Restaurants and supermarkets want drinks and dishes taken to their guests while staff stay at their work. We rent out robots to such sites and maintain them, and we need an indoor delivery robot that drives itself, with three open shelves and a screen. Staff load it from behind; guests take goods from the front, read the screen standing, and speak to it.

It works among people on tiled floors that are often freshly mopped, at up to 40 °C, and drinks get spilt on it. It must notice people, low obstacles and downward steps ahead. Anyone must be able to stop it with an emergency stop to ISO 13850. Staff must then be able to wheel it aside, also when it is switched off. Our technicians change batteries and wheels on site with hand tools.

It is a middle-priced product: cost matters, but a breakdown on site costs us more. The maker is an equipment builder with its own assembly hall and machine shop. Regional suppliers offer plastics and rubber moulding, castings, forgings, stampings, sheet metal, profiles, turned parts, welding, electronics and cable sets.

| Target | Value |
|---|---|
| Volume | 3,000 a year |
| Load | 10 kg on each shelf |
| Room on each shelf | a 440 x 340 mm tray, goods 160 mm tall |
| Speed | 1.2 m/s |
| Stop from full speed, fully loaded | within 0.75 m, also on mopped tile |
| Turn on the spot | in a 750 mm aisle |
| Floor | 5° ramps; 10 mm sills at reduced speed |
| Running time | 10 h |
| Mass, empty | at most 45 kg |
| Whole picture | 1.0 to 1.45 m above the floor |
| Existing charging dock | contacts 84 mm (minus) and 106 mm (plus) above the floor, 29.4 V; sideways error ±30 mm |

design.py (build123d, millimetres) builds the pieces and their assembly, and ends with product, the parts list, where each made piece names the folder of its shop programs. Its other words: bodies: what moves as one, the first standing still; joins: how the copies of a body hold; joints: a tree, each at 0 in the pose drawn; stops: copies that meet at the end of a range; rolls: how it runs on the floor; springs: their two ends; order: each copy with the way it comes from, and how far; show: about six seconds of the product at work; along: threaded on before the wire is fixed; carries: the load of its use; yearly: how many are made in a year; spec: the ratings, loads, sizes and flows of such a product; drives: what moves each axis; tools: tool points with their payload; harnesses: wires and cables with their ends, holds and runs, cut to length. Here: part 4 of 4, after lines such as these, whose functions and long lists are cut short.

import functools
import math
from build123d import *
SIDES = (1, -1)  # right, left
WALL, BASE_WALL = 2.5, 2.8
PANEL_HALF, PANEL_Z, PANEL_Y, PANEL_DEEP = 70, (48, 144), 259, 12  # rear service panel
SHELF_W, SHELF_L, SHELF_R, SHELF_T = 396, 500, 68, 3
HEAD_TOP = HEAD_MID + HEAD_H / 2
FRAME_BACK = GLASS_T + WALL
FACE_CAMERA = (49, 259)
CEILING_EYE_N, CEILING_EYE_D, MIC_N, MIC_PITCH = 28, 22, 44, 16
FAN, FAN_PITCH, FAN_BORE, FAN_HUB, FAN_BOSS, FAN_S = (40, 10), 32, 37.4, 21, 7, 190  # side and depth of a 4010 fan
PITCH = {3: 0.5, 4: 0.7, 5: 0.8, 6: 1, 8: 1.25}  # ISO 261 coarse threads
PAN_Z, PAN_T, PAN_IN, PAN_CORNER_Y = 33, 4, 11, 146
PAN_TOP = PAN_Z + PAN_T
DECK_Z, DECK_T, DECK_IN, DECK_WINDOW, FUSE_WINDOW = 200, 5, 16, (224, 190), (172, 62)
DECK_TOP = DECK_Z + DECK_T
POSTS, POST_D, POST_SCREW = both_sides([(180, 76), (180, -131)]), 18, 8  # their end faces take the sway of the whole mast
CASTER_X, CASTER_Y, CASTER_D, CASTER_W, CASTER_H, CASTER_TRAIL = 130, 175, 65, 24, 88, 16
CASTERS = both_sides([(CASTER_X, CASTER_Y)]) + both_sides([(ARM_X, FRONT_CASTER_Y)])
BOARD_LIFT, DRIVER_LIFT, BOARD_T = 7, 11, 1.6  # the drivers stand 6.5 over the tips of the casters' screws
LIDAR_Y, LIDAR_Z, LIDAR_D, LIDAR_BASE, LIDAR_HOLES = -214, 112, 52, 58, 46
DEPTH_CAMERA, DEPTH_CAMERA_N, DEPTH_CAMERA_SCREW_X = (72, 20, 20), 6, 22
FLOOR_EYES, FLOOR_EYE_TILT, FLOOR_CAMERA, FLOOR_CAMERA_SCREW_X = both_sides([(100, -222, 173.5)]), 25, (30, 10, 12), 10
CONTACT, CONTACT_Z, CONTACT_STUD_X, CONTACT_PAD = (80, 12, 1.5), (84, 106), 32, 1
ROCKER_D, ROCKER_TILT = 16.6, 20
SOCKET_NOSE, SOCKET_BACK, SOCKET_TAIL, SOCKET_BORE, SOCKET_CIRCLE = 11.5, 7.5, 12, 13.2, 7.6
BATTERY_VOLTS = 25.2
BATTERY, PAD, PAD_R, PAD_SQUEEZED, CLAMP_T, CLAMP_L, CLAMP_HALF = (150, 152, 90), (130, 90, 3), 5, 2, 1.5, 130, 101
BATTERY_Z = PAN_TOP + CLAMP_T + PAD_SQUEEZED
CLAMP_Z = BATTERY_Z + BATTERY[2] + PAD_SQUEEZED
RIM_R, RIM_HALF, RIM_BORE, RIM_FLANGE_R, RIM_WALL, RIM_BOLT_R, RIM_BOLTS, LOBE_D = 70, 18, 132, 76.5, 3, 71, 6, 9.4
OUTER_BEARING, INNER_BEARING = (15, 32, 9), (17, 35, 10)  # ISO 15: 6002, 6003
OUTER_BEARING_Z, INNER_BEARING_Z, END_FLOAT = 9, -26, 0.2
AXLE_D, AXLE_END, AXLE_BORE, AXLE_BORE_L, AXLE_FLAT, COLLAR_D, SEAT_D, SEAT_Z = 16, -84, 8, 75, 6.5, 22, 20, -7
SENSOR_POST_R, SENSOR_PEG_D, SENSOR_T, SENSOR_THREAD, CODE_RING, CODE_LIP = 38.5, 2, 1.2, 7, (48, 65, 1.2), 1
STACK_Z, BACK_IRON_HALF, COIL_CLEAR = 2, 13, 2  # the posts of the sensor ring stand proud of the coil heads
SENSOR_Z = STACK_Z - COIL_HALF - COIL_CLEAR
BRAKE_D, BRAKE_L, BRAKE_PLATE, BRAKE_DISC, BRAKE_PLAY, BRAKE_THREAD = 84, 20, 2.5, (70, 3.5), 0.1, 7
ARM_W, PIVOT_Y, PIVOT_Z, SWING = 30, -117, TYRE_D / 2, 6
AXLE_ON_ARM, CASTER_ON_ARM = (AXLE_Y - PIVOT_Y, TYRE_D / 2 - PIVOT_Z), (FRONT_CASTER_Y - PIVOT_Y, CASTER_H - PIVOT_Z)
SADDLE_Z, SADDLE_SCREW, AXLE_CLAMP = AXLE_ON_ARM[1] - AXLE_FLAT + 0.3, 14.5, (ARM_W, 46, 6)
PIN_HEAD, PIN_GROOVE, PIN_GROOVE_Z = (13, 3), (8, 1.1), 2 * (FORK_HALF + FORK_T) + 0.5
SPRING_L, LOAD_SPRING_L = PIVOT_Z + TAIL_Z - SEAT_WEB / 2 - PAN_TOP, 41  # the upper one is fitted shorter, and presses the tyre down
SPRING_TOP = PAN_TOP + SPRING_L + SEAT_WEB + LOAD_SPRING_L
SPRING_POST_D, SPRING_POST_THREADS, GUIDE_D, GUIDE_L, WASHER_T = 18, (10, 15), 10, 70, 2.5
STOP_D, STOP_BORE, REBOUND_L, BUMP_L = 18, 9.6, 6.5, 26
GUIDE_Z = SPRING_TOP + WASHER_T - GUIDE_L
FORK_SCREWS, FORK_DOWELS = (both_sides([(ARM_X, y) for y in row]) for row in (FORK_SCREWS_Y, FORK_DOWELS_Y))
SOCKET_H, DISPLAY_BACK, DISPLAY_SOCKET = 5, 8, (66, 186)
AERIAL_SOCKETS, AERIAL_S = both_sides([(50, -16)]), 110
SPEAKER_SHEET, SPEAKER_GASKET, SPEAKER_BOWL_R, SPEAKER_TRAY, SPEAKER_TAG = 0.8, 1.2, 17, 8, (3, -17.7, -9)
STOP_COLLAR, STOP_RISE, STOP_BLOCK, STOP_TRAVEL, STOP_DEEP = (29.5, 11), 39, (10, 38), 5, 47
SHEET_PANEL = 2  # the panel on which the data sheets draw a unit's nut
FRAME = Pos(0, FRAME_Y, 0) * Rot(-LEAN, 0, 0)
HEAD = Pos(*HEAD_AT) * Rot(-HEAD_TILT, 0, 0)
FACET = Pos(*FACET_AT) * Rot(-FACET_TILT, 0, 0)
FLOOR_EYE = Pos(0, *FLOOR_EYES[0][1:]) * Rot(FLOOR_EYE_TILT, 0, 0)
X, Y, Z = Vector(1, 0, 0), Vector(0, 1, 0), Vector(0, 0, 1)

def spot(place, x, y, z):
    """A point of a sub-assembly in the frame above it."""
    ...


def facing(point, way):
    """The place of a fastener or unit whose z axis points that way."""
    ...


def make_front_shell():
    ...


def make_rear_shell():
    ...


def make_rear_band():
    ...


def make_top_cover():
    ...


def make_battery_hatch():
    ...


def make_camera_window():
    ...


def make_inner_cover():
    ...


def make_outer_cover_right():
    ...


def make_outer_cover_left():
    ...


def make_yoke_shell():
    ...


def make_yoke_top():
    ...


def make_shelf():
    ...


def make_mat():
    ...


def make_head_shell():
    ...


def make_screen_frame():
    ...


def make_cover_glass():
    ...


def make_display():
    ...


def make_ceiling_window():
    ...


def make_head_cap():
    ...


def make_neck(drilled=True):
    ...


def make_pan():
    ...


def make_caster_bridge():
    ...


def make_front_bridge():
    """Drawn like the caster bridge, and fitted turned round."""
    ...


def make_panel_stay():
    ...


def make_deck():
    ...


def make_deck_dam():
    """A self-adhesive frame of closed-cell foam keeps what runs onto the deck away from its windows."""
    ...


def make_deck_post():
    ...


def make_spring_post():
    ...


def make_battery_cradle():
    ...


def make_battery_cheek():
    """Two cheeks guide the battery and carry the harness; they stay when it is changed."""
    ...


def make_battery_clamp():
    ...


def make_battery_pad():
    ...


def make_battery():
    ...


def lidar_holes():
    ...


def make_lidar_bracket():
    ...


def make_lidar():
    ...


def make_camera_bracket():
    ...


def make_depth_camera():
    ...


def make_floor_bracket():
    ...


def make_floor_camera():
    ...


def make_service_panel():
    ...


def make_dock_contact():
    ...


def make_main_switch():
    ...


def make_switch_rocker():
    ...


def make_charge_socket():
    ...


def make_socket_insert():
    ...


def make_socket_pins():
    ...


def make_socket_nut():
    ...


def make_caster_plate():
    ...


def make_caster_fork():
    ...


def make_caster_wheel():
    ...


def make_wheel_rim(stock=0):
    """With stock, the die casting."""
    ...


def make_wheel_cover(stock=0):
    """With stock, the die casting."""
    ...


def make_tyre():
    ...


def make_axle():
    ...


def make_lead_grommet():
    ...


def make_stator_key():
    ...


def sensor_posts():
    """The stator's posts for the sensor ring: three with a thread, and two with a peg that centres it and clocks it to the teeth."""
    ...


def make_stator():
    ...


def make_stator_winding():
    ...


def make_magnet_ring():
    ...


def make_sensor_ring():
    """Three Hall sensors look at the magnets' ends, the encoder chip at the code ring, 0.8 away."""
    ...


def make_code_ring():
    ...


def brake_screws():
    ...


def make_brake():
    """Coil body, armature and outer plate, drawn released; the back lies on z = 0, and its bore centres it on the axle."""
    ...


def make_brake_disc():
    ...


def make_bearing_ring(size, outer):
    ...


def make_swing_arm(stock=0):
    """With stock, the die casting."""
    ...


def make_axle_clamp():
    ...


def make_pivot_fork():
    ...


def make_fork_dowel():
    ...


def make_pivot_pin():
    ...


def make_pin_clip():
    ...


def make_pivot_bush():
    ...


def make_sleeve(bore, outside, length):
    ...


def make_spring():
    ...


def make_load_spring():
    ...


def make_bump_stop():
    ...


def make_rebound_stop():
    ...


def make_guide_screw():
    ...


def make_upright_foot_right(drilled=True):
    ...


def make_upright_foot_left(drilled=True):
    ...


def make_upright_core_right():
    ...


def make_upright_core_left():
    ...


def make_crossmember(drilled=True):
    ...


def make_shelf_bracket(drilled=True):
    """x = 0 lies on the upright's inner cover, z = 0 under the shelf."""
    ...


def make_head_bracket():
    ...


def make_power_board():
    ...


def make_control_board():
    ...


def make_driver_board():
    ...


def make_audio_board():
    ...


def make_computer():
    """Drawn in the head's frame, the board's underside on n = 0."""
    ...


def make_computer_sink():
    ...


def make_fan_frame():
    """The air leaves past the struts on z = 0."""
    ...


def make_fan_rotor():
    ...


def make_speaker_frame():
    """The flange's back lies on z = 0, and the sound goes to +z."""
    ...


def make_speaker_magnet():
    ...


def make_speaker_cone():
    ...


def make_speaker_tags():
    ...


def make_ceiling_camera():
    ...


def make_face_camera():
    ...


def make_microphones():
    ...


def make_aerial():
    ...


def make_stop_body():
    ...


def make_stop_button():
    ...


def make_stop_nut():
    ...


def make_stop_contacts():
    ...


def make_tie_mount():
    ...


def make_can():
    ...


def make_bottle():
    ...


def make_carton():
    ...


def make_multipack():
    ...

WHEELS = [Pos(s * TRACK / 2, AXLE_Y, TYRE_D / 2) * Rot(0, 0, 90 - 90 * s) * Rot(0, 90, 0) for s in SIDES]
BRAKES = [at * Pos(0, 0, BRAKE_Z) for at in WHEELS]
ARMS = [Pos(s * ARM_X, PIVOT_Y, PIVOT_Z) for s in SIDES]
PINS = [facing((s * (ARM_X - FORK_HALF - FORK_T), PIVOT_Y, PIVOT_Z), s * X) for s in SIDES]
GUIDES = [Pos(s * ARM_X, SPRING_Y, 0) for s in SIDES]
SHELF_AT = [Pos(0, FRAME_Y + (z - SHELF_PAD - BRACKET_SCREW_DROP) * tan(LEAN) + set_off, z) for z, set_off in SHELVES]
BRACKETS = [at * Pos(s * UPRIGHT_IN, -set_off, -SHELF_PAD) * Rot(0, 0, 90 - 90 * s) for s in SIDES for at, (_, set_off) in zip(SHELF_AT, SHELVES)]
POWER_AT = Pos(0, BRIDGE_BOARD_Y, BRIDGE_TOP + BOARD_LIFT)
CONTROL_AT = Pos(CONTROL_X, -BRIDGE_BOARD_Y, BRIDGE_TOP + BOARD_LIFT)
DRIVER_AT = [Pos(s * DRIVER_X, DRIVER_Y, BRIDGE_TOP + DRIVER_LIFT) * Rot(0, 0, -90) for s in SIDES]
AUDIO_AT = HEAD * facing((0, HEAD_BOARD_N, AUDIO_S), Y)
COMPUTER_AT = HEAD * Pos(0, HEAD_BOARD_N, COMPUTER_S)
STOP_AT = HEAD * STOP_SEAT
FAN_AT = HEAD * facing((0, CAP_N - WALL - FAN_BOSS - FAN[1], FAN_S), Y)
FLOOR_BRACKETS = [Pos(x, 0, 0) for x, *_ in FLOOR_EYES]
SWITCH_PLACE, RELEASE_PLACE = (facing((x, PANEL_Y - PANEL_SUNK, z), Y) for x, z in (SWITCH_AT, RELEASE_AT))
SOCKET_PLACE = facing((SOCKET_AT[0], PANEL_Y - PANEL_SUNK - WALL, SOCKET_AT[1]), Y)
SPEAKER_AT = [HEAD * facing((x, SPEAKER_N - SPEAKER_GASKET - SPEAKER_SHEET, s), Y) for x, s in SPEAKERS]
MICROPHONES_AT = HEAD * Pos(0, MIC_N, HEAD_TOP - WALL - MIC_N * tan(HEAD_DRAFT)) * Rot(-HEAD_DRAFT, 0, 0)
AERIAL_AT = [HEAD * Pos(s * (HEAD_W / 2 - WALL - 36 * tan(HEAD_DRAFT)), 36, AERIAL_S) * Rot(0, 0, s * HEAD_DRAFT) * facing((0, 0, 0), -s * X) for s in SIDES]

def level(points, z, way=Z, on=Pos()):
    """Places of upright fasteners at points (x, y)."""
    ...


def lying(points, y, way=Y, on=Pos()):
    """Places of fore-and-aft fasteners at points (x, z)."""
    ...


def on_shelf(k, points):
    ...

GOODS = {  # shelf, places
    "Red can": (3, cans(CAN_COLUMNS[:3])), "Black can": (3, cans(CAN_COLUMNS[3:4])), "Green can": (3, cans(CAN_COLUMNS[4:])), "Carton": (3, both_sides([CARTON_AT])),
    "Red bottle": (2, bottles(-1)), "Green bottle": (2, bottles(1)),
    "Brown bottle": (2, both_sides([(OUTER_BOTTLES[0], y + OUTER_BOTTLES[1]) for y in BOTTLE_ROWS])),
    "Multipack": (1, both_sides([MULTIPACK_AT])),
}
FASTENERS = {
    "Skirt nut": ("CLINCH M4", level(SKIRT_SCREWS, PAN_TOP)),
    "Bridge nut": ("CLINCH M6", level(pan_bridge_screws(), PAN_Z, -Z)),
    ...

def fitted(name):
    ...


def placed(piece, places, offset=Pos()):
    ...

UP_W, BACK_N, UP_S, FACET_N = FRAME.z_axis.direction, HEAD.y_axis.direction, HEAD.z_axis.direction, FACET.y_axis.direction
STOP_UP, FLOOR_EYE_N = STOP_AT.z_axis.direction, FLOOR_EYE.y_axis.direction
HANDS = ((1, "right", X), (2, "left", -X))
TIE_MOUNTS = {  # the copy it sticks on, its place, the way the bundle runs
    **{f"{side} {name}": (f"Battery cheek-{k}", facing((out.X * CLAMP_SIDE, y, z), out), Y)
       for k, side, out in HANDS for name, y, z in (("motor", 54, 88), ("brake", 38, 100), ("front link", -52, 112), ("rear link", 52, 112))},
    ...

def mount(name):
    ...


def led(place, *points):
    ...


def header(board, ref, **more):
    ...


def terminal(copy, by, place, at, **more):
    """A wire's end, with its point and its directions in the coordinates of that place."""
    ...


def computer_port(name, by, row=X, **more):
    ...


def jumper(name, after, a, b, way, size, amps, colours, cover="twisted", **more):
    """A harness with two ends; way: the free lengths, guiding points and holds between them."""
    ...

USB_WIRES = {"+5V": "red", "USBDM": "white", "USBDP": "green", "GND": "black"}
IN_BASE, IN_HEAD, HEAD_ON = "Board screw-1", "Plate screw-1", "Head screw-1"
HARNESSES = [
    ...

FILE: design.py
    jumper("Microphones", "@head back", terminal("Microphones-1", "lead", MICROPHONES_AT, (-28, 0, -6), out=-Z),
           computer_port("microphones", "JST SH 4", keyed="any USB port will do"), [65, *led(HEAD, (-33, 45, 230))], "AWG28", 0.1, USB_WIRES),
    {"name": "Display", "after": IN_HEAD, "cables": [{"kind": "FFC 30-way 0.5 pitch", "from": "panel", "to": "computer", "amps": 0.3}],
     "ends": {"panel": terminal("Display-1", "FFC 30", HEAD, (DISPLAY_SOCKET[0], DISPLAY_BACK + SOCKET_H, DISPLAY_SOCKET[1]), out=Y, row=Z),
              "computer": computer_port("display", "FFC 30", Z)},
     "runs": [["panel", 55, "computer"]]},
    *[{"name": f"Aerial {side}", "after": "@head back", "cables": [{"kind": "coax", "d": 1.13, "from": "film", "to": "radio"}],
       "ends": {"film": terminal(f"Aerial-{k}", "lead", AERIAL_AT[k - 1], (0, 0, 0.6), out=Z),
                "radio": terminal("Computer-1", "U.FL", COMPUTER_AT, (AERIAL_SOCKETS[k - 1][0], BOARD_T + 1.2, AERIAL_SOCKETS[k - 1][1]), out=Y, exit=-Z)},
       "runs": [["film", 90, *led(HEAD, (out.X * 62, 36, 125)), "radio"]]} for k, side, out in HANDS],
    *[jumper(f"Speaker {side}", "Speaker screw-1", header("Audio board-1", f"J{k + 4}", after="@head back"),
             terminal(f"Speaker tags-{k}", "solder", SPEAKER_AT[k - 1], (0, *SPEAKER_TAG[1:]), out=-Y, row=X, pitch=2 * SPEAKER_TAG[0]),
             [85, *led(HEAD, (out.X * 46, 46, 82), (out.X * 49, 41, 62))], "AWG24", 0.9, {f"{side[0].upper()}P": "red", f"{side[0].upper()}N": "black"})
      for k, side, out in HANDS],
    jumper("Fan", HEAD_ON, header("Audio board-1", "J7"), terminal("Fan frame-1", "lead", FAN_AT, (-FAN[0] / 2, 0, 1), out=-X),
           [110, *led(HEAD, (-26, 48, 148), (-42, 60, 178))], "AWG26", 0.1, {"+12V": "red", "GND": "black"}),
    {"name": "Stop button", "after": HEAD_ON,
     "ends": {"board": header("Audio board-1", "J3"), **{side: terminal("Stop contacts-1", "ferrule", STOP_AT,
         (out.X * STOP_BLOCK[1] / 2, 0, 8 - STOP_DEEP), out=out, row=Y, pitch=10) for _, side, out in HANDS}},
     "runs": [{"via": ["board", 120, *led(HEAD, (4 + out.X * 12, 62, 112), (out.X * 36, 104, 114)), side], "cover": "twisted"} for _, side, out in HANDS],
     "wires": [[net, f"board.{pin}", to, f"AWG22 {colour}", 0.3] for pin, (net, to, colour) in enumerate((
         ("LOOP", "right.1", "red"), ("STOPB", "right.2", "white"), ("STOPA", "left.1", "orange"), ("GND", "left.2", "black")), 1)]},
]


if __name__ == "__main__":
    assembly = Compound(children=[
        Pos(0, 0, PAN_Z) * make_pan(),  # Pan-1
        Pos() * make_caster_bridge(),  # Caster bridge-1
        Rot(0, 0, 180) * make_front_bridge(),  # Front bridge-1
        *placed(make_deck_post(), level(POSTS, PAN_TOP)),  # Deck post
        Pos(0, 0, DECK_Z) * make_deck(),  # Deck-1
        Pos(0, 0, DECK_TOP) * make_deck_dam(),  # Deck dam-1
        *placed(make_caster_plate(), level(CASTERS, CASTER_H)),  # Caster plate
        *placed(make_caster_fork(), level(CASTERS, CASTER_H)),  # Caster fork
        *placed(make_caster_wheel(), level([(x, y + CASTER_TRAIL) for x, y in CASTERS], CASTER_D / 2, X)),  # Caster wheel
        *placed(make_pivot_fork(), ARMS),  # Pivot fork
        *placed(make_fork_dowel(), level(FORK_DOWELS, PAN_TOP)),  # Fork dowel
        *placed(make_pivot_pin(), PINS),  # Pivot pin
        *placed(make_pin_clip(), PINS, Pos(0, 0, PIN_GROOVE_Z + 0.05) * Rot(0, 0, 90)),  # Pin clip
        *placed(make_pivot_bush(), [at * facing((s * ARM_W / 2, 0, 0), s * X) for at in ARMS for s in SIDES]),  # Pivot bush
        *placed(make_swing_arm(), ARMS),  # Swing arm
        *placed(make_axle_clamp(), ARMS, Pos(0, AXLE_ON_ARM[0], AXLE_ON_ARM[1] - AXLE_FLAT - AXLE_CLAMP[2])),  # Axle clamp
        *placed(make_spring_post(), GUIDES, Pos(0, 0, PAN_TOP)),  # Spring post
        *placed(make_guide_screw(), GUIDES, Pos(0, 0, GUIDE_Z)),  # Guide screw
        *placed(make_sleeve(10.5, 30, WASHER_T), GUIDES, Pos(0, 0, SPRING_TOP)),  # Seat washer
        *placed(make_spring(), GUIDES, Pos(0, 0, PAN_TOP)),  # Spring
        *placed(make_load_spring(), GUIDES, Pos(0, 0, SPRING_TOP - LOAD_SPRING_L)),  # Load spring
        *placed(make_bump_stop(), GUIDES, Pos(0, 0, SPRING_TOP - BUMP_L)),  # Bump stop
        *placed(make_rebound_stop(), GUIDES, Pos(0, 0, GUIDE_Z)),  # Rebound stop
        *placed(make_axle(), WHEELS),  # Axle
        *placed(make_lead_grommet(), WHEELS, Pos(0, 0, AXLE_END)),  # Lead grommet
        *placed(make_stator_key(), WHEELS),  # Stator key
        *placed(make_stator(), WHEELS),  # Stator
        *placed(make_stator_winding(), WHEELS, Pos(0, 0, STACK_Z)),  # Stator winding
        *placed(make_sensor_ring(), WHEELS),  # Sensor ring
        *placed(make_bearing_ring(OUTER_BEARING, False), WHEELS, Pos(0, 0, OUTER_BEARING_Z)),  # Rim bearing inner
        *placed(make_bearing_ring(OUTER_BEARING, True), WHEELS, Pos(0, 0, OUTER_BEARING_Z)),  # Rim bearing outer
        *placed(make_bearing_ring(INNER_BEARING, False), WHEELS, Pos(0, 0, INNER_BEARING_Z)),  # Cover bearing inner
        *placed(make_bearing_ring(INNER_BEARING, True), WHEELS, Pos(0, 0, INNER_BEARING_Z)),  # Cover bearing outer
        *placed(make_wheel_rim(), WHEELS),  # Wheel rim
        *placed(make_magnet_ring(), WHEELS, Pos(0, 0, STACK_Z)),  # Magnet ring
        *placed(make_wheel_cover(), WHEELS),  # Wheel cover
        *placed(make_code_ring(), WHEELS, Pos(0, 0, -RIM_HALF)),  # Code ring
        *placed(make_tyre(), WHEELS),  # Tyre
        *placed(make_brake(), BRAKES),  # Brake
        *placed(make_brake_disc(), BRAKES),  # Brake disc
        Pos() * make_battery_cradle(),  # Battery cradle-1
        *placed(make_battery_cheek(), [Pos(), Rot(0, 0, 180)]),  # Battery cheek
        *placed(make_battery_pad(), [Pos(0, 0, BATTERY_Z - PAD_SQUEEZED), Pos(0, 0, CLAMP_Z - PAD[2])]),  # Battery pad
        Pos(0, 0, BATTERY_Z) * make_battery(),  # Battery-1
        Pos() * make_battery_clamp(),  # Battery clamp-1
        POWER_AT * make_power_board(),  # Power board-1
        CONTROL_AT * make_control_board(),  # Control board-1
        *placed(make_driver_board(), DRIVER_AT),  # Driver board
        Pos() * make_lidar_bracket(),  # Lidar bracket-1
        Pos(0, LIDAR_Y, LIDAR_Z) * make_lidar(),  # Lidar-1
        Pos() * make_camera_bracket(),  # Camera bracket-1
        FACET * Pos(0, DEPTH_CAMERA_N, 0) * make_depth_camera(),  # Depth camera-1
        *placed(make_floor_bracket(), FLOOR_BRACKETS),  # Floor bracket
        *placed(make_floor_camera(), FLOOR_BRACKETS, FLOOR_EYE),  # Floor camera
        Pos() * make_panel_stay(),  # Panel stay-1
        Pos() * make_service_panel(),  # Service panel-1
        *placed(make_dock_contact(), lying([(0, z) for z in CONTACT_Z], PANEL_Y + CONTACT_PAD)),  # Dock contact
        SWITCH_PLACE * make_main_switch(),  # Main switch-1
        SWITCH_PLACE * make_switch_rocker(),  # Switch rocker-1
        RELEASE_PLACE * make_main_switch(),  # Release switch-1
        RELEASE_PLACE * make_switch_rocker(),  # Release rocker-1
        SOCKET_PLACE * make_charge_socket(),  # Charge socket-1
        SOCKET_PLACE * make_socket_insert(),  # Socket insert-1
        SOCKET_PLACE * make_socket_pins(),  # Socket pins-1
        SOCKET_PLACE * Pos(0, 0, WALL - SHEET_PANEL) * make_socket_nut(),  # Socket nut-1
        Pos() * make_front_shell(),  # Front shell-1
        FACET * facing((0, BASE_WALL, 1), Y) * make_camera_window(),  # Camera window-1
        Pos() * make_rear_shell(),  # Rear shell-1
        Pos() * make_rear_band(),  # Rear band-1
        Pos() * make_top_cover(),  # Top cover-1
        Pos() * make_battery_hatch(),  # Battery hatch-1
        Pos() * make_upright_foot_right(),  # Upright foot right-1
        Pos() * make_upright_foot_left(),  # Upright foot left-1
        FRAME * make_upright_core_right(),  # Upright core right-1
        FRAME * make_upright_core_left(),  # Upright core left-1
        FRAME * make_crossmember(),  # Crossmember-1
        *placed(make_inner_cover(), [FRAME, FRAME * Rot(0, 0, 180)]),  # Inner cover
        FRAME * make_outer_cover_right(),  # Outer cover right-1
        FRAME * make_outer_cover_left(),  # Outer cover left-1
        FRAME * make_yoke_shell(),  # Yoke shell-1
        FRAME * make_yoke_top(),  # Yoke top-1
        *placed(make_shelf_bracket(), BRACKETS),  # Shelf bracket
        *placed(make_shelf(), SHELF_AT),  # Shelf
        *placed(make_mat(), SHELF_AT, Pos(0, 0, SHELF_T)),  # Mat
        HEAD * make_head_bracket(),  # Head bracket-1
        HEAD * make_screen_frame(),  # Screen frame-1
        HEAD * make_display(),  # Display-1
        HEAD * make_cover_glass(),  # Cover glass-1
        HEAD * Pos(FACE_CAMERA[0], FRAME_BACK, FACE_CAMERA[1]) * make_face_camera(),  # Face camera-1
        HEAD * make_ceiling_camera(),  # Ceiling camera-1
        COMPUTER_AT * make_computer(),  # Computer-1
        COMPUTER_AT * make_computer_sink(),  # Computer sink-1
        AUDIO_AT * make_audio_board(),  # Audio board-1
        HEAD * make_head_shell(),  # Head shell-1
        HEAD * Pos(0, CEILING_EYE_N, HEAD_TOP - 1.8) * make_ceiling_window(),  # Ceiling window-1
        MICROPHONES_AT * make_microphones(),  # Microphones-1
        *placed(make_aerial(), AERIAL_AT),  # Aerial
        *placed(make_speaker_frame(), SPEAKER_AT),  # Speaker frame
        *placed(make_speaker_magnet(), SPEAKER_AT),  # Speaker magnet
        *placed(make_speaker_cone(), SPEAKER_AT),  # Speaker cone
        *placed(make_speaker_tags(), SPEAKER_AT),  # Speaker tags
        HEAD * make_head_cap(),  # Head cap-1
        FAN_AT * make_fan_frame(),  # Fan frame-1
        FAN_AT * make_fan_rotor(),  # Fan rotor-1
        STOP_AT * make_stop_body(),  # Stop body-1
        STOP_AT * make_stop_button(),  # Stop button-1
        STOP_AT * Pos(0, 0, SHEET_PANEL - WALL) * make_stop_nut(),  # Stop nut-1
        STOP_AT * Rot(0, 0, 90) * make_stop_contacts(),  # Stop contacts-1
        HEAD * make_neck(),  # Neck-1
        *placed(make_tie_mount(), [at for _, at, _ in TIE_MOUNTS.values()]),  # Tie mount
        *fitted("Skirt nut"),  # Skirt nut
        *fitted("Bridge nut"),  # Bridge nut
        *fitted("Cheek nut"),  # Cheek nut
        *fitted("Clamp nut"),  # Clamp nut
        *fitted("Caster nut"),  # Caster nut
        *fitted("Fork nut"),  # Fork nut
        *fitted("Lidar nut"),  # Lidar nut
        *fitted("Rear nut"),  # Rear nut
        *fitted("Stay nut"),  # Stay nut
        *fitted("Panel nut"),  # Panel nut
        *fitted("Deck nut"),  # Deck nut
        *fitted("Tab nut"),  # Tab nut
        *fitted("Hatch insert"),  # Hatch insert
        *fitted("Foot nut"),  # Foot nut
        *fitted("Neck nut"),  # Neck nut
        *fitted("Ceiling camera nut"),  # Ceiling camera nut
        *fitted("Power standoff"),  # Power standoff
        *fitted("Control standoff"),  # Control standoff
        *fitted("Driver standoff"),  # Driver standoff
        *fitted("Head standoff"),  # Head standoff
        *fitted("Contact stud"),  # Contact stud
        *fitted("Contact nut"),  # Contact nut
        *fitted("Terminal nut"),  # Terminal nut
        *fitted("Shoe nut"),  # Shoe nut
        *fitted("Caster screw"),  # Caster screw
        *fitted("Shoe screw"),  # Shoe screw
        *fitted("Fork screw"),  # Fork screw
        *fitted("Bridge screw"),  # Bridge screw
        *fitted("Post screw"),  # Post screw
        *fitted("Deck screw"),  # Deck screw
        *fitted("Spring post screw"),  # Spring post screw
        *fitted("Wheel screw"),  # Wheel screw
        *fitted("Axle screw"),  # Axle screw
        *fitted("Brake screw"),  # Brake screw
        *fitted("Sensor screw"),  # Sensor screw
        *fitted("Cheek screw"),  # Cheek screw
        *fitted("Clamp screw"),  # Clamp screw
        *fitted("Board screw"),  # Board screw
        *fitted("Lidar screw"),  # Lidar screw
        *fitted("Lidar bracket screw"),  # Lidar bracket screw
        *fitted("Depth camera screw"),  # Depth camera screw
        *fitted("Camera bracket screw"),  # Camera bracket screw
        *fitted("Floor camera screw"),  # Floor camera screw
        *fitted("Floor bracket screw"),  # Floor bracket screw
        *fitted("Panel screw"),  # Panel screw
        *fitted("Skirt screw"),  # Skirt screw
        *fitted("Rear screw"),  # Rear screw
        *fitted("Stay screw"),  # Stay screw
        *fitted("Tab screw"),  # Tab screw
        *fitted("Hatch screw"),  # Hatch screw
        *fitted("Top cover screw"),  # Top cover screw
        *fitted("Foot screw"),  # Foot screw
        *fitted("Lower core screw"),  # Lower core screw
        *fitted("Upper core screw"),  # Upper core screw
        *fitted("Inner cover screw"),  # Inner cover screw
        *fitted("Bracket screw"),  # Bracket screw
        *fitted("Shelf screw"),  # Shelf screw
        *fitted("Yoke screw"),  # Yoke screw
        *fitted("Yoke top screw"),  # Yoke top screw
        *fitted("Head screw"),  # Head screw
        *fitted("Plate screw"),  # Plate screw
        *fitted("Head board screw"),  # Head board screw
        *fitted("Ceiling camera screw"),  # Ceiling camera screw
        *fitted("Speaker screw"),  # Speaker screw
        *fitted("Shell screw"),  # Shell screw
        *fitted("Fan screw"),  # Fan screw
        *fitted("Cap screw"),  # Cap screw
        *fitted("Neck screw"),  # Neck screw
        *placed(make_can(), on_shelf(*GOODS["Red can"])),  # Red can
        *placed(make_can(), on_shelf(*GOODS["Black can"])),  # Black can
        *placed(make_can(), on_shelf(*GOODS["Green can"])),  # Green can
        *placed(make_carton(), on_shelf(*GOODS["Carton"])),  # Carton
        *placed(make_bottle(), on_shelf(*GOODS["Red bottle"])),  # Red bottle
        *placed(make_bottle(), on_shelf(*GOODS["Green bottle"])),  # Green bottle
        *placed(make_bottle(), on_shelf(*GOODS["Brown bottle"])),  # Brown bottle
        *placed(make_multipack(), on_shelf(*GOODS["Multipack"])),  # Multipack
    ])


# ---------------------------------------------------------------- product
def copies(name, first=1, last=None):
    """The names of a piece's copies; all of a fastener's if no range is given."""
    return [f"{name}-{k}" for k in range(first, (last or len(FASTENERS[name][1])) + 1)]


def share(name, k, shares=2):
    """The k-th share of a fastener's copies."""
    each = len(FASTENERS[name][1]) // shares
    return copies(name, (k - 1) * each + 1, k * each)


def goods_on(shelf):
    return [copy for name, (k, places) in GOODS.items() if k == shelf for copy in copies(name, 1, len(places))]


def made(material, finish, *names):
    return {name: {"folder": name.lower().replace(" ", "_"), "material": material, "finish": finish} for name in names}


def bought(name, material, finish, grams, **more):
    return {"bought": name, "material": material, "finish": finish, "grams": grams, **more}


def thread(male, d, pitch, start, end):
    return {"male": male, "d": d, "pitch": pitch, "from": list(start), "to": list(end)}


def put(names, way, travel=30):
    return {"put": [names] if isinstance(names, str) else names, "from": list(way), "travel": travel}


def lead_in(names, *moves):
    return {"put": [names] if isinstance(names, str) else names, "path": [list(m) for m in moves]}


def group(name, first, *steps):
    return {"group": name, "steps": [{"put": [first]}, *steps]}


GREY, DARK, WHITE, RED = "#4a4c58 plastic", "#24252c plastic", "#f2f2f4 plastic", "#e8404f plastic"
MOTOR = "outer-rotor hub motor kit 132 x 22, 27 slots, 30 poles, 24 V 150 W, 5 N m"
ENCODER = "ring board with three Hall sensors, a magnetic encoder and a lead, 4096 counts, 5 V"
BRAKE = "thin spring-applied brake 3.5 N m, 24 V, 84 x 20, hexagon bore 34, with economiser: 20 W for 0.2 s, then 2 W"
CASTER = "swivel castor, top plate 72 x 54, 65 x 24 polyurethane, 45 kg"
STOP = "emergency stop button 22 mm, 30 mm head, twist release, 2 NC"
ROCKER = "round rocker switch, hole 20, on-off, 6 A 250 V"
RED_ROCKER = f"{ROCKER}, red"
SOCKET = "GX aviation connector, 16 mm panel socket, 3 pins, 125 V, 7 A"
SPEAKER = "full-range loudspeaker 40 x 40 x 18, 4 ohm, 3 W"
ANDROID = "eight-core Android computer with Wi-Fi, 4G and heat sink, 12 V 10 W"
AXIAL_FAN = "axial fan 40 x 40 x 10, 12 V 1 W, 11 m3/h"

PIECES = {
    **made("mild steel S235", "zinc steel", "Pan", "Front bridge", "Panel stay", "Battery cradle", "Battery cheek", "Battery clamp"),
    **made("steel S355MC", "zinc steel", "Caster bridge"),  # sills load it up to 233 MPa
    **made("mild steel S235", "black paint", "Lidar bracket", "Camera bracket", "Floor bracket"),
    **made("aluminium 5052-H32", "aluminium", "Deck", "Head bracket"),
    **made("free-cutting steel 11SMnPb30", "zinc steel", "Deck post", "Spring post"),
    **made("steel C45", "blackened steel", "Axle", "Pivot pin"),
    **made("steel C45", "zinc steel", "Axle clamp"),
    **made("aluminium A380", "aluminium", "Swing arm", "Wheel rim", "Wheel cover", "Upright foot right", "Upright foot left", "Crossmember"),
    **made("aluminium A380", "black paint", "Shelf bracket"),
    **made("aluminium 6063-T6", "aluminium", "Upright core right", "Upright core left", "Pivot fork"),
    **made("spring steel", "blackened steel", "Spring", "Load spring"),
    **made("rubber NR", "black rubber", "Tyre", "Bump stop", "Rebound stop"),
    **made("foam", "black foam", "Battery pad", "Deck dam"),
    **made("silicone", RED, "Mat"),
    **made("brass C260", "nickel", "Dock contact"),
    **made("acrylic", "black plastic", "Camera window", "Ceiling window"),  # infrared-clear
    **made("PC-ABS", GREY, "Front shell", "Rear shell"),
    **made("PC-ABS", DARK, "Top cover", "Battery hatch", "Inner cover", "Yoke shell", "Shelf", "Neck", "Service panel"),
    **made("PC-ABS", "#0c0d12 plastic", "Screen frame"),
    **made("PC-ABS", WHITE, "Rear band", "Outer cover right", "Outer cover left", "Yoke top", "Head cap"),
    **made("PC-ABS", "#70737d plastic", "Head shell"),
    **made("FR4", "green plastic", "Power board", "Control board", "Driver board", "Audio board"),
    **{name: {"bought": standard} for name, (standard, _) in FASTENERS.items()},
    **{name: {"bought": FASTENERS[name][0], "finish": "blackened steel"} for name in ("Inner cover screw", "Neck screw")},
    **{f"{where} bearing {ring}": {"bought": f"BEARING {size}"} for where, size in (("Rim", 6002), ("Cover", 6003)) for ring in ("inner", "outer")},
    "Caster plate": bought(CASTER, "zinc steel", "zinc steel", 110),
    "Caster fork": bought(CASTER, "zinc steel", "zinc steel", 145),
    "Caster wheel": bought(CASTER, "polyurethane", "grey plastic", 85),
    "Pin clip": {"bought": "DIN6799 8"},
    "Fork dowel": bought("slotted spring pin ISO 8752 4 x 10, heavy duty", "spring steel", "blackened steel", 0.6, flexible=True),
    "Pivot bush": bought("flanged plain bush 10 x 12 x 10, flange 18, plastic", "filled pa6 with solid lubricant", "dark grey plastic", 0.7),
    "Guide screw": bought("shoulder screw ISO 7379 10 x 70, M8", "steel", "blackened steel", 58, threads=[thread(True, 8, PITCH[8], (0, 0, 0), (0, 0, -13))]),
    "Seat washer": bought("large washer ISO 7093 M10", "steel", "zinc steel", 12),
    "Lead grommet": bought("push-in sealing cable bush for an 8 mm hole, cable 5 to 5.5", "rubber", "black rubber", 0.4),
    "Stator key": bought("parallel key DIN 6885 A 5 x 5 x 12", "steel", "steel", 2),
    "Stator": bought(MOTOR, "electrical steel", "steel", 720,
                     threads=[thread(False, 3, PITCH[3], (x, y, SENSOR_Z), (x, y, SENSOR_Z + SENSOR_THREAD)) for x, y in sensor_posts()[0]]),
    "Stator winding": bought(MOTOR, "copper", "copper", 300),
    "Magnet ring": bought(MOTOR, "steel", "nickel", 410),
    "Sensor ring": bought(ENCODER, "FR4", "green plastic", 22),
    "Code ring": bought(ENCODER, "ferrite", "black ferrite", 9),
    "Brake": bought(BRAKE, "steel", "zinc steel", 560, threads=[thread(False, 4, PITCH[4], (x, y, 0), (x, y, BRAKE_THREAD)) for x, y in brake_screws()]),
    "Brake disc": bought(BRAKE, "phenolic friction lining", "black plastic", 22),
    "Battery": bought("lithium-ion battery pack 25.2 V 28 Ah with protection board, thermistor and lead", "PVC", "#1f6fd0 plastic", 3900),
    "Lidar": bought("planar time-of-flight lidar, 25 m, 5 V 2 W", "PC", "black plastic", 190,
                    threads=[thread(False, 3, PITCH[3], (x, y - LIDAR_Y, 0), (x, y - LIDAR_Y, 6)) for x, y in lidar_holes()]),
    "Depth camera": bought("infrared depth camera with USB lead, 5 V 2.5 W", "aluminium", "black plastic", 55,
                           threads=[thread(False, 3, PITCH[3], (s * DEPTH_CAMERA_SCREW_X, DEPTH_CAMERA[1], 0), (s * DEPTH_CAMERA_SCREW_X, DEPTH_CAMERA[1] - 6, 0))
                                    for s in SIDES]),
    "Floor camera": bought("time-of-flight depth camera, 70 x 45 degrees, 2 m, I2C, 5 V 0.8 W", "PC", "black plastic", 6,
                           threads=[thread(False, 3, PITCH[3], (s * FLOOR_CAMERA_SCREW_X, FLOOR_CAMERA[1], 0), (s * FLOOR_CAMERA_SCREW_X, FLOOR_CAMERA[1] - 6, 0))
                                    for s in SIDES]),
    "Main switch": bought(ROCKER, "pa6", "black plastic", 4.1),
    "Switch rocker": bought(ROCKER, "pc", "black plastic", 1.6),
    "Release switch": bought(RED_ROCKER, "pa6", "black plastic", 4.1),
    "Release rocker": bought(RED_ROCKER, "pc", "red plastic", 1.6),
    "Charge socket": bought(SOCKET, "zinc alloy, nickel plated", "nickel", 9.6, threads=[thread(True, 16, 1, (0, 0, 0), (0, 0, SOCKET_NOSE))]),
    "Socket insert": bought(SOCKET, "phenolic", "black plastic", 1.2),
    "Socket pins": bought(SOCKET, "brass, silver plated", "brass", 1.36),
    "Socket nut": bought(SOCKET, "brass, nickel plated", "nickel", 1.4, threads=[thread(False, 16, 1, (0, 0, SHEET_PANEL), (0, 0, SHEET_PANEL + 2))]),
    "Display": bought("portrait touch display 138 x 228, eDP, 3 W", "glass", "#0a6fe0 plastic", 330),
    "Cover glass": bought("toughened cover glass 190 x 301 x 2", "glass", "clear", 275),  # also bonded to the display's whole face
    "Face camera": bought("camera module 8 MP with USB lead, 5 V 0.8 W", "PC", "#30343f plastic", 3),
    "Ceiling camera": bought("infrared fisheye camera with USB lead, 5 V 1.5 W", "PC", "black plastic", 22),
    "Microphones": bought("six-microphone array in a rubber boot, with USB lead, 5 V 0.5 W", "PC", "black plastic", 8),
    "Aerial": bought("self-adhesive film aerial with U.FL lead", "PET", "black plastic", 1),
    "Speaker frame": bought(SPEAKER, "zinc steel", "zinc steel", 27),
    "Speaker magnet": bought(SPEAKER, "hard ferrite", "black ferrite", 16),
    "Speaker cone": bought(SPEAKER, "paper", "black paper", 0.8, flexible=True),
    "Speaker tags": bought(SPEAKER, "tinned brass on fibre board", "tin", 0.38),
    "Computer": bought(ANDROID, "FR4", "#1d3f8f plastic", 70),
    "Computer sink": bought(ANDROID, "aluminium", "black paint", 103),  # 460 cm2 of fins under the fan: about 1.5 K/W
    "Fan frame": bought(AXIAL_FAN, "pbt, glass-filled", "black plastic", 9.9),
    "Fan rotor": bought(AXIAL_FAN, "pbt, glass-filled, on a steel ring magnet", "dark grey plastic", 6.8),
    "Stop body": bought(STOP, "pa6", "yellow plastic", 14, threads=[thread(True, 22, 1.5, (0, 0, -13), (0, 0, -0.5))]),
    "Stop button": bought(STOP, "pa6", "red plastic", 9),
    "Stop nut": bought(STOP, "pa6", "grey plastic", 4, threads=[thread(False, 22, 1.5, (0, 0, -SHEET_PANEL - 6), (0, 0, -SHEET_PANEL))]),
    "Stop contacts": bought(STOP, "pa6", "grey plastic", 28),
    "Tie mount": bought("self-adhesive cable tie mount 13 x 13", "pa6", "white plastic", 0.5),
    **{f"{name} can": bought("drink can 200 ml", "aluminium", f"{colour} paint", 215, inside="aluminium", prop=True)
       for name, colour in (("Red", "#8c1f1c"), ("Black", "#161a26"), ("Green", "#17552f"))},
    **{f"{name} bottle": bought("drink bottle 270 ml", "PET", f"{colour} plastic", 300, prop=True)
       for name, colour in (("Red", "#5c1218"), ("Green", "#0f4424"), ("Brown", "#6b4526"))},
    "Carton": bought("carton of drink sachets", "card", "#f0923c paint", 600, prop=True),
    "Multipack": bought("six bottles in a card sleeve", "card", "#a0713c paint", 1850, prop=True),
}

WHEEL_PIECES = ("Wheel rim", "Magnet ring", "Wheel cover", "Code ring", "Tyre", "Brake disc", "Rim bearing outer", "Cover bearing outer")
ARM_PIECES = ("Swing arm", "Axle clamp", "Axle", "Lead grommet", "Stator key", "Stator", "Stator winding", "Sensor ring", "Brake",
              "Rim bearing inner", "Cover bearing inner")

BODIES = {
    "chassis": ["Pan-1"],
    **{f"{side} arm": [f"{n}-{k}" for n in ARM_PIECES] + share("Axle screw", k) + share("Sensor screw", k) + copies("Pivot bush", 2 * k - 1, 2 * k)
       + [f"Caster plate-{k + 2}"] + share("Shoe screw", k) + share("Shoe nut", k) + share("Brake screw", k) for k, side, _ in HANDS},
    **{f"{side} wheel": [f"{n}-{k}" for n in WHEEL_PIECES] + share("Wheel screw", k) for k, side, _ in HANDS},
    **{f"caster {part} {k}": [f"Caster {part}-{k}"] for k in range(1, 5) for part in ("fork", "wheel")},
    "stop button": ["Stop button-1"],
    "rocker": ["Switch rocker-1"],
    "release rocker": ["Release rocker-1"],
    "fan rotor": ["Fan rotor-1"],
}

PRESSED_IN = {
    "Pan-1": copies("Skirt nut") + copies("Bridge nut") + copies("Cheek nut") + copies("Fork nut") + copies("Fork dowel", 1, 4),
    "Caster bridge-1": (copies("Caster nut") + copies("Rear nut") + copies("Stay nut") + share("Panel nut", 1)
                        + copies("Power standoff") + copies("Driver standoff")),
    "Panel stay-1": share("Panel nut", 2),
    "Front bridge-1": copies("Lidar nut") + copies("Control standoff"),
    "Deck-1": copies("Deck nut") + copies("Foot nut") + copies("Tab nut"),
    "Top cover-1": copies("Hatch insert"),
    **{f"Battery cheek-{k}": share("Clamp nut", k) for k in (1, 2)},
    **{f"Pivot fork-{k}": copies("Fork dowel", 2 * k - 1, 2 * k) for k in (1, 2)},
    "Head bracket-1": copies("Neck nut") + copies("Ceiling camera nut") + copies("Head standoff"),
    **{f"Dock contact-{k}": [f"Contact stud-{k}", f"Contact stud-{k + 2}"] for k in (1, 2)},
    **{f"Swing arm-{k}": copies("Pivot bush", 2 * k - 1, 2 * k) for k in (1, 2)},
}
DRIVE_JOINS = [("Stator", "Axle", "press"), ("Rim bearing outer", "Wheel rim", "press"), ("Cover bearing outer", "Wheel cover", "press"),
               ("Magnet ring", "Wheel rim", "glue"), ("Code ring", "Wheel cover", "glue"), ("Tyre", "Wheel rim", "glue"), ("Lead grommet", "Axle", "press"),
               ("Bump stop", "Guide screw", "press"), ("Rebound stop", "Guide screw", "press")]
JOINS = [
    *[[copy, sheet, "press"] for sheet, pressed in PRESSED_IN.items() for copy in pressed],
    *[[f"{a}-{k}", f"{b}-{k}", how] for a, b, how in DRIVE_JOINS for k in (1, 2)],
    *[[mount(name), on, "glue"] for name, (on, *_) in TIE_MOUNTS.items()],
    *[[f"Outer cover {side}-1", f"Upright core {side}-1", "snap"] for _, side, _ in HANDS],
    *[[f"Mat-{k}", f"Shelf-{k}", "rests"] for k in (1, 2, 3)],
    *[[copy, f"Mat-{k}", "rests"] for k in (1, 2, 3) for copy in goods_on(k)],
    *[[copy, "Screen frame-1", "glue"] for copy in ("Display-1", "Cover glass-1", "Face camera-1")],
    *[[copy, "Head shell-1", "glue"] for copy in ("Ceiling window-1", "Microphones-1", "Aerial-1", "Aerial-2")],
    ["Camera window-1", "Front shell-1", "glue"], ["Main switch-1", "Service panel-1", "snap"], ["Release switch-1", "Service panel-1", "snap"],
    ["Socket insert-1", "Charge socket-1", "crimp"],  # as sold
    ["Battery pad-1", "Battery cradle-1", "glue"], ["Battery pad-2", "Battery clamp-1", "glue"], ["Deck dam-1", "Deck-1", "glue"],
]

JOINTS = [
    *[{"name": f"{side} suspension", "type": "hinge", "on": "chassis", "moves": f"{side} arm", "at": list(ARMS[k - 1].position),
       "axis": list(X), "range": [-SWING, SWING]} for k, side, _ in HANDS],
    *[{"name": f"{side} drive", "type": "hinge", "on": f"{side} arm", "moves": f"{side} wheel", "at": list(WHEELS[k - 1].position), "axis": list(X)}
      for k, side, _ in HANDS],
    *[{"name": f"caster swivel {k}", "type": "hinge", "on": body, "moves": f"caster fork {k}", "at": [x, y, CASTER_H], "axis": list(Z)}
      for k, ((x, y), body) in enumerate(zip(CASTERS, ("chassis", "chassis", "right arm", "left arm")), 1)],
    *[{"name": f"caster roll {k}", "type": "hinge", "on": f"caster fork {k}", "moves": f"caster wheel {k}", "at": [x, y + CASTER_TRAIL, CASTER_D / 2],
       "axis": list(X)} for k, (x, y) in enumerate(CASTERS, 1)],
    {"name": "stop", "type": "slide", "on": "chassis", "moves": "stop button", "at": list(STOP_AT.position), "axis": list(-STOP_UP),
     "range": [0, STOP_TRAVEL], "holds_by": ["Stop body-1", "Stop button-1"]},
    {"name": "main switch", "type": "hinge", "on": "chassis", "moves": "rocker", "at": list(SWITCH_PLACE.position), "axis": list(-X),
     "range": [0, ROCKER_TILT], "holds_by": ["Main switch-1", "Switch rocker-1"]},
    {"name": "release switch", "type": "hinge", "on": "chassis", "moves": "release rocker", "at": list(RELEASE_PLACE.position), "axis": list(-X),
     "range": [0, ROCKER_TILT], "holds_by": ["Release switch-1", "Release rocker-1"]},
    {"name": "fan", "type": "hinge", "on": "chassis", "moves": "fan rotor", "at": list(FAN_AT.position), "axis": list(BACK_N)},
]


def stick_mounts(copy):
    return [put(mount(name), at.z_axis.direction) for name, (on, at, _) in TIE_MOUNTS.items() if on == copy]


def put_caster(k):
    return put([f"Caster {part}-{k}" for part in ("plate", "fork", "wheel")], -Z, 70)


def drive_steps(k, side, out):
    """A hub motor is built on the bench, clamped to its rocker with the front caster, and pinned between its springs in the chassis."""
    c = lambda *names: [f"{name}-{k}" for name in names]
    return [
        group(f"{side} rotor", *c("Wheel rim"), put(c("Magnet ring"), -out, 45),
              put(c("Rim bearing inner", "Rim bearing outer"), -out, 45), put(c("Tyre"), -out, 55)),
        group(f"{side} motor cover", *c("Wheel cover"), put(c("Cover bearing inner", "Cover bearing outer"), out), put(c("Code ring"), out)),
        group(f"{side} motor", *c("Axle"), put(c("Stator key"), -Z), put(c("Stator", "Stator winding"), out, 45),
              put(c("Sensor ring"), -out, 80), put(share("Sensor screw", k), -out), put(c("Lead grommet"), -out),
              put(f"@{side} rotor", out, 60), put(f"@{side} motor cover", -out, 80), put(share("Wheel screw", k), -out), put(c("Brake", "Brake disc"), -out, 60)),
        group(f"{side} drive unit", *c("Swing arm"), put(f"Pivot bush-{2 * k - 1}", X), put(f"Pivot bush-{2 * k}", -X), put(f"@{side} motor", -Z, 120),
              put(c("Axle clamp"), -Z, 90), put(share("Brake screw", k), -out, 40), put(share("Axle screw", k), -Z, 90),
              put_caster(k + 2), put(share("Shoe screw", k), -Z, 100), put(share("Shoe nut", k), Z)),
        put(c("Rebound stop"), Z), put(c("Spring"), Z, 60), put(f"@{side} drive unit", Z, 220),
        put(c("Pivot pin"), -out, 50), put(c("Pin clip"), -Y, 16), put(c("Load spring"), Z, 100),
        group(f"{side} guide", *c("Guide screw"), put(c("Seat washer"), -Z, 120), put(c("Bump stop"), -Z, 120)), put(f"@{side} guide", Z, 140),
    ]


def upright_steps(k, side):
    core = f"Upright core {side}-1"
    return [group(f"{side} upright", core, *stick_mounts(core), put(f"Upright foot {side}-1", -UP_W), put(share("Lower core screw", k), -UP_W, 60)),
            put(f"@{side} upright", Z), put(share("Foot screw", k), Z)]


ORDER = [
    {"put": ["Pan-1"]}, put(copies("Skirt nut"), Z), put(copies("Bridge nut") + copies("Cheek nut") + copies("Fork nut"), -Z, 15),
    put(copies("Pivot fork", 1, 2), Z), put(copies("Fork dowel", 1, 4), Z, 70), put(copies("Fork screw"), Z, 70),
    group("rear bridge", "Caster bridge-1", put(copies("Caster nut") + copies("Rear nut"), Z),
          put(copies("Stay nut") + copies("Power standoff") + copies("Driver standoff"), -Z, 15), put(share("Panel nut", 1), -Y),
          put_caster(1), put_caster(2), put(copies("Caster screw"), -Z, 100), *stick_mounts("Caster bridge-1")),
    group("front bridge", "Front bridge-1", put(copies("Lidar nut") + copies("Control standoff"), -Z, 15)),
    put(copies("Spring post", 1, 2), Z), put(copies("Spring post screw"), -Z, 15),
    *[step for hand in HANDS for step in drive_steps(*hand)],
    put("@rear bridge", Z, 100), put("@front bridge", Z, 100), put(copies("Bridge screw"), Z),
    put(copies("Deck post", 1, 4), Z), put(copies("Post screw"), -Z, 20),
    *[group(f"{side} cheek", f"Battery cheek-{k}", put(share("Clamp nut", k), -Z, 15), *stick_mounts(f"Battery cheek-{k}")) for k, side, _ in HANDS],
    put("Battery cradle-1", Z, 170), put("@right cheek", Z, 170), put("@left cheek", Z, 170), put(copies("Cheek screw"), Z, 110),
    put("Battery pad-1", Z), put("Battery-1", Z, 170),
    group("clamp", "Battery clamp-1", put("Battery pad-2", -Z)), put("@clamp", Z, 80), put(copies("Clamp screw"), Z),
    put(["Power board-1", "Control board-1", "Driver board-1", "Driver board-2"], Z), put(copies("Board screw"), Z),
    group("lidar", "Lidar bracket-1", put("Lidar-1", Z), put(copies("Lidar screw"), -Z)), put("@lidar", Z), put(copies("Lidar bracket screw"), Z),
    group("stay", "Panel stay-1", put(share("Panel nut", 2), -Y)), put("@stay", Z), put(copies("Stay screw"), Z),
    *[group(f"contact {k}", f"Dock contact-{k}", put(PRESSED_IN[f"Dock contact-{k}"], Y)) for k in (1, 2)],
    group("panel", "Service panel-1", put("@contact 1", Y), put("@contact 2", Y), put(copies("Contact nut"), -Y),
          put(["Main switch-1", "Switch rocker-1"], Y), put(["Release switch-1", "Release rocker-1"], Y),
          put(["Charge socket-1", "Socket insert-1", "Socket pins-1"], -Y), put("Socket nut-1", Y), put(copies("Terminal nut"), -Y)),
    put("@panel", Y, 50), put(copies("Panel screw"), Y, 50),
    group("depth camera", "Camera bracket-1", put("Depth camera-1", -FACET_N), put(copies("Depth camera screw"), FACET_N)),
    *[group(f"{side} floor camera", f"Floor bracket-{k}", put(f"Floor camera-{k}", -FLOOR_EYE_N), put(share("Floor camera screw", k), FLOOR_EYE_N))
      for k, side, _ in HANDS],
    group("deck", "Deck-1", put(copies("Deck nut") + copies("Foot nut"), -Z), put(copies("Tab nut"), Z), *stick_mounts("Deck-1"),
          put("Deck dam-1", Z), put("@depth camera", Z), put(copies("Camera bracket screw"), Z),
          put("@right floor camera", -Z), put("@left floor camera", -Z), put(copies("Floor bracket screw"), -Z, 40)),
    put("@deck", Z), put(copies("Deck screw"), Z),
    *[step for k, side, _ in HANDS for step in upright_steps(k, side)],
    group("top cover", "Top cover-1", put(copies("Hatch insert"), Z)),
    lead_in("@top cover", Z * 10, UP_W * 900), put(copies("Top cover screw"), Z, 60), put("Battery hatch-1", Z, 60), put(copies("Hatch screw"), Z, 60),
    group("yoke", "Crossmember-1", *stick_mounts("Crossmember-1"), put("Yoke shell-1", -UP_W, 120), put(copies("Yoke screw"), UP_W, 80)),
    put("@yoke", UP_W, 60), put(copies("Upper core screw"), UP_W, 60),
    *[step for k, _, out in HANDS for step in (put(f"Inner cover-{k}", -out, 40), put(share("Inner cover screw", k), -out),
                                               put(copies("Shelf bracket", 3 * k - 2, 3 * k), -out), put(share("Bracket screw", k), out, 40))],
    *[put(f"Outer cover {side}-1", out) for _, side, out in HANDS],
    put("Yoke top-1", UP_W, 140), put(copies("Yoke top screw"), UP_W),
    group("electronics", "Head bracket-1", put(copies("Ceiling camera nut") + copies("Head standoff") + copies("Neck nut"), -BACK_N, 15),
          put("Audio board-1", BACK_N), put(["Computer-1", "Computer sink-1"], BACK_N), put("Ceiling camera-1", BACK_N),
          put(copies("Head board screw") + copies("Ceiling camera screw"), BACK_N)),
    group("head back", "Head shell-1", put("Ceiling window-1", UP_S), put(["Microphones-1", "Aerial-1", "Aerial-2"], -BACK_N, 60),
          *[put([f"Speaker {part}-{k}" for part in ("frame", "magnet", "cone", "tags")], -BACK_N, 60) for k in (1, 2)], put(copies("Speaker screw"), -BACK_N, 60)),
    group("head", "Screen frame-1", put(["Display-1", "Face camera-1"], BACK_N, 40), put("Cover glass-1", -BACK_N),
          put("@electronics", BACK_N), put(copies("Plate screw"), BACK_N),
          put("@head back", BACK_N, 160), put(copies("Shell screw"), BACK_N, 50)),
    put("@head", UP_W, 150), put(copies("Head screw"), UP_W),
    group("neck", "Neck-1", put(["Stop body-1", "Stop button-1"], STOP_UP), put("Stop nut-1", -STOP_UP, 80), put("Stop contacts-1", -STOP_UP, 80)),
    lead_in("@neck", BACK_N * 14 + UP_S * 4, UP_S * 40, BACK_N * 120), put(copies("Neck screw"), BACK_N),
    group("cap", "Head cap-1", put(["Fan frame-1", "Fan rotor-1"], -BACK_N, 50), put(copies("Fan screw"), -BACK_N, 50)),
    lead_in("@cap", BACK_N * 16, UP_S * 40, BACK_N * 40), put(copies("Cap screw"), BACK_N, 50),
    group("front", "Front shell-1", put("Camera window-1", FACET_N, 20)), put("@front", -Y, 280), put("Rear shell-1", Y, 280), put("Rear band-1", Y, 130),
    put(copies("Skirt screw") + copies("Rear screw") + copies("Tab screw"), -Z, 15),
    *[step for k in (1, 2, 3) for step in (lead_in(f"Shelf-{k}", Z * 25, -Y * 550), put(share("Shelf screw", k, 3), Z), lead_in(f"Mat-{k}", Z * 25, -Y * 550))],
    *[lead_in(goods_on(k), Z * 8, -Y * 550) for k in (1, 2, 3)],
]


def casters_at(degrees):
    return {f"caster swivel {k}": degrees for k in range(1, 5)}


SHOW = [
    {"move": {"main switch": ROCKER_TILT}, "light": True, "seconds": 0.4},
    {"move": {"roll": 800, "fan": 3600}, "seconds": 2.6}, {"light": True, "seconds": 0.7},
    {"move": {"roll": 680, **casters_at(180)}, "seconds": 0.6}, {"move": {"roll": 0}, "seconds": 1.8},
    {"move": {"stop": STOP_TRAVEL}, "seconds": 0.3},
]

product = {
    "name": "Shelf delivery robot with screen",
    "yearly": 3000,
    "pieces": PIECES,
    "bodies": BODIES,
    "joins": JOINS,
    "joints": JOINTS,
    "stops": [{"joint": f"{side} suspension", "at": at, "between": [f"Swing arm-{k}", f"{stop}-{k}"]} for k, side, _ in HANDS
              for at, stop in ((SWING, "Bump stop"), (-SWING, "Rebound stop"))],
    "springs": [{"copy": f"{name}-{k}", "from": [below, list(spot(GUIDES[k - 1], 0, 0, foot))], "to": [above, list(spot(GUIDES[k - 1], 0, 0, top))]}
                for k, side, _ in HANDS for name, below, foot, above, top in (("Spring", "chassis", PAN_TOP, f"{side} arm", PAN_TOP + SPRING_L),
                                                                              ("Load spring", f"{side} arm", SPRING_TOP - LOAD_SPRING_L, "chassis", SPRING_TOP))],
    "rolls": {"along": [0, -1, 0], "wheels": [[f"{side} drive", f"Tyre-{k}"]
                                              for k, side, _ in HANDS] + [[f"caster roll {k}", f"Caster wheel-{k}"] for k in range(1, 5)]},
    # Direct drive: 834 degrees a second are 1.2 m/s.
    "drives": [{"joint": f"{side} drive", "by": [f"Stator-{k}", f"Magnet ring-{k}"], "rated": 5, "peak": 12, "speed": 834, "brake": True} for k, side, _ in HANDS],
    "tools": [{"on": f"Shelf-{k}", "at": list(spot(at, 0, 0, SHELF_T)), "payload_kg": 10} for k, at in enumerate(SHELF_AT, 1)],
    "carries": [{"on": [f"Shelf-{k}"], "newtons": 100} for k in (1, 2, 3)],
    "harnesses": HARNESSES,
    "order": ORDER,
    "show": SHOW,
    "spec": {"size": [478, 540, 1375], "grams": 39000, "volts": BATTERY_VOLTS, "watts": 55, "run_hours": 10},
}
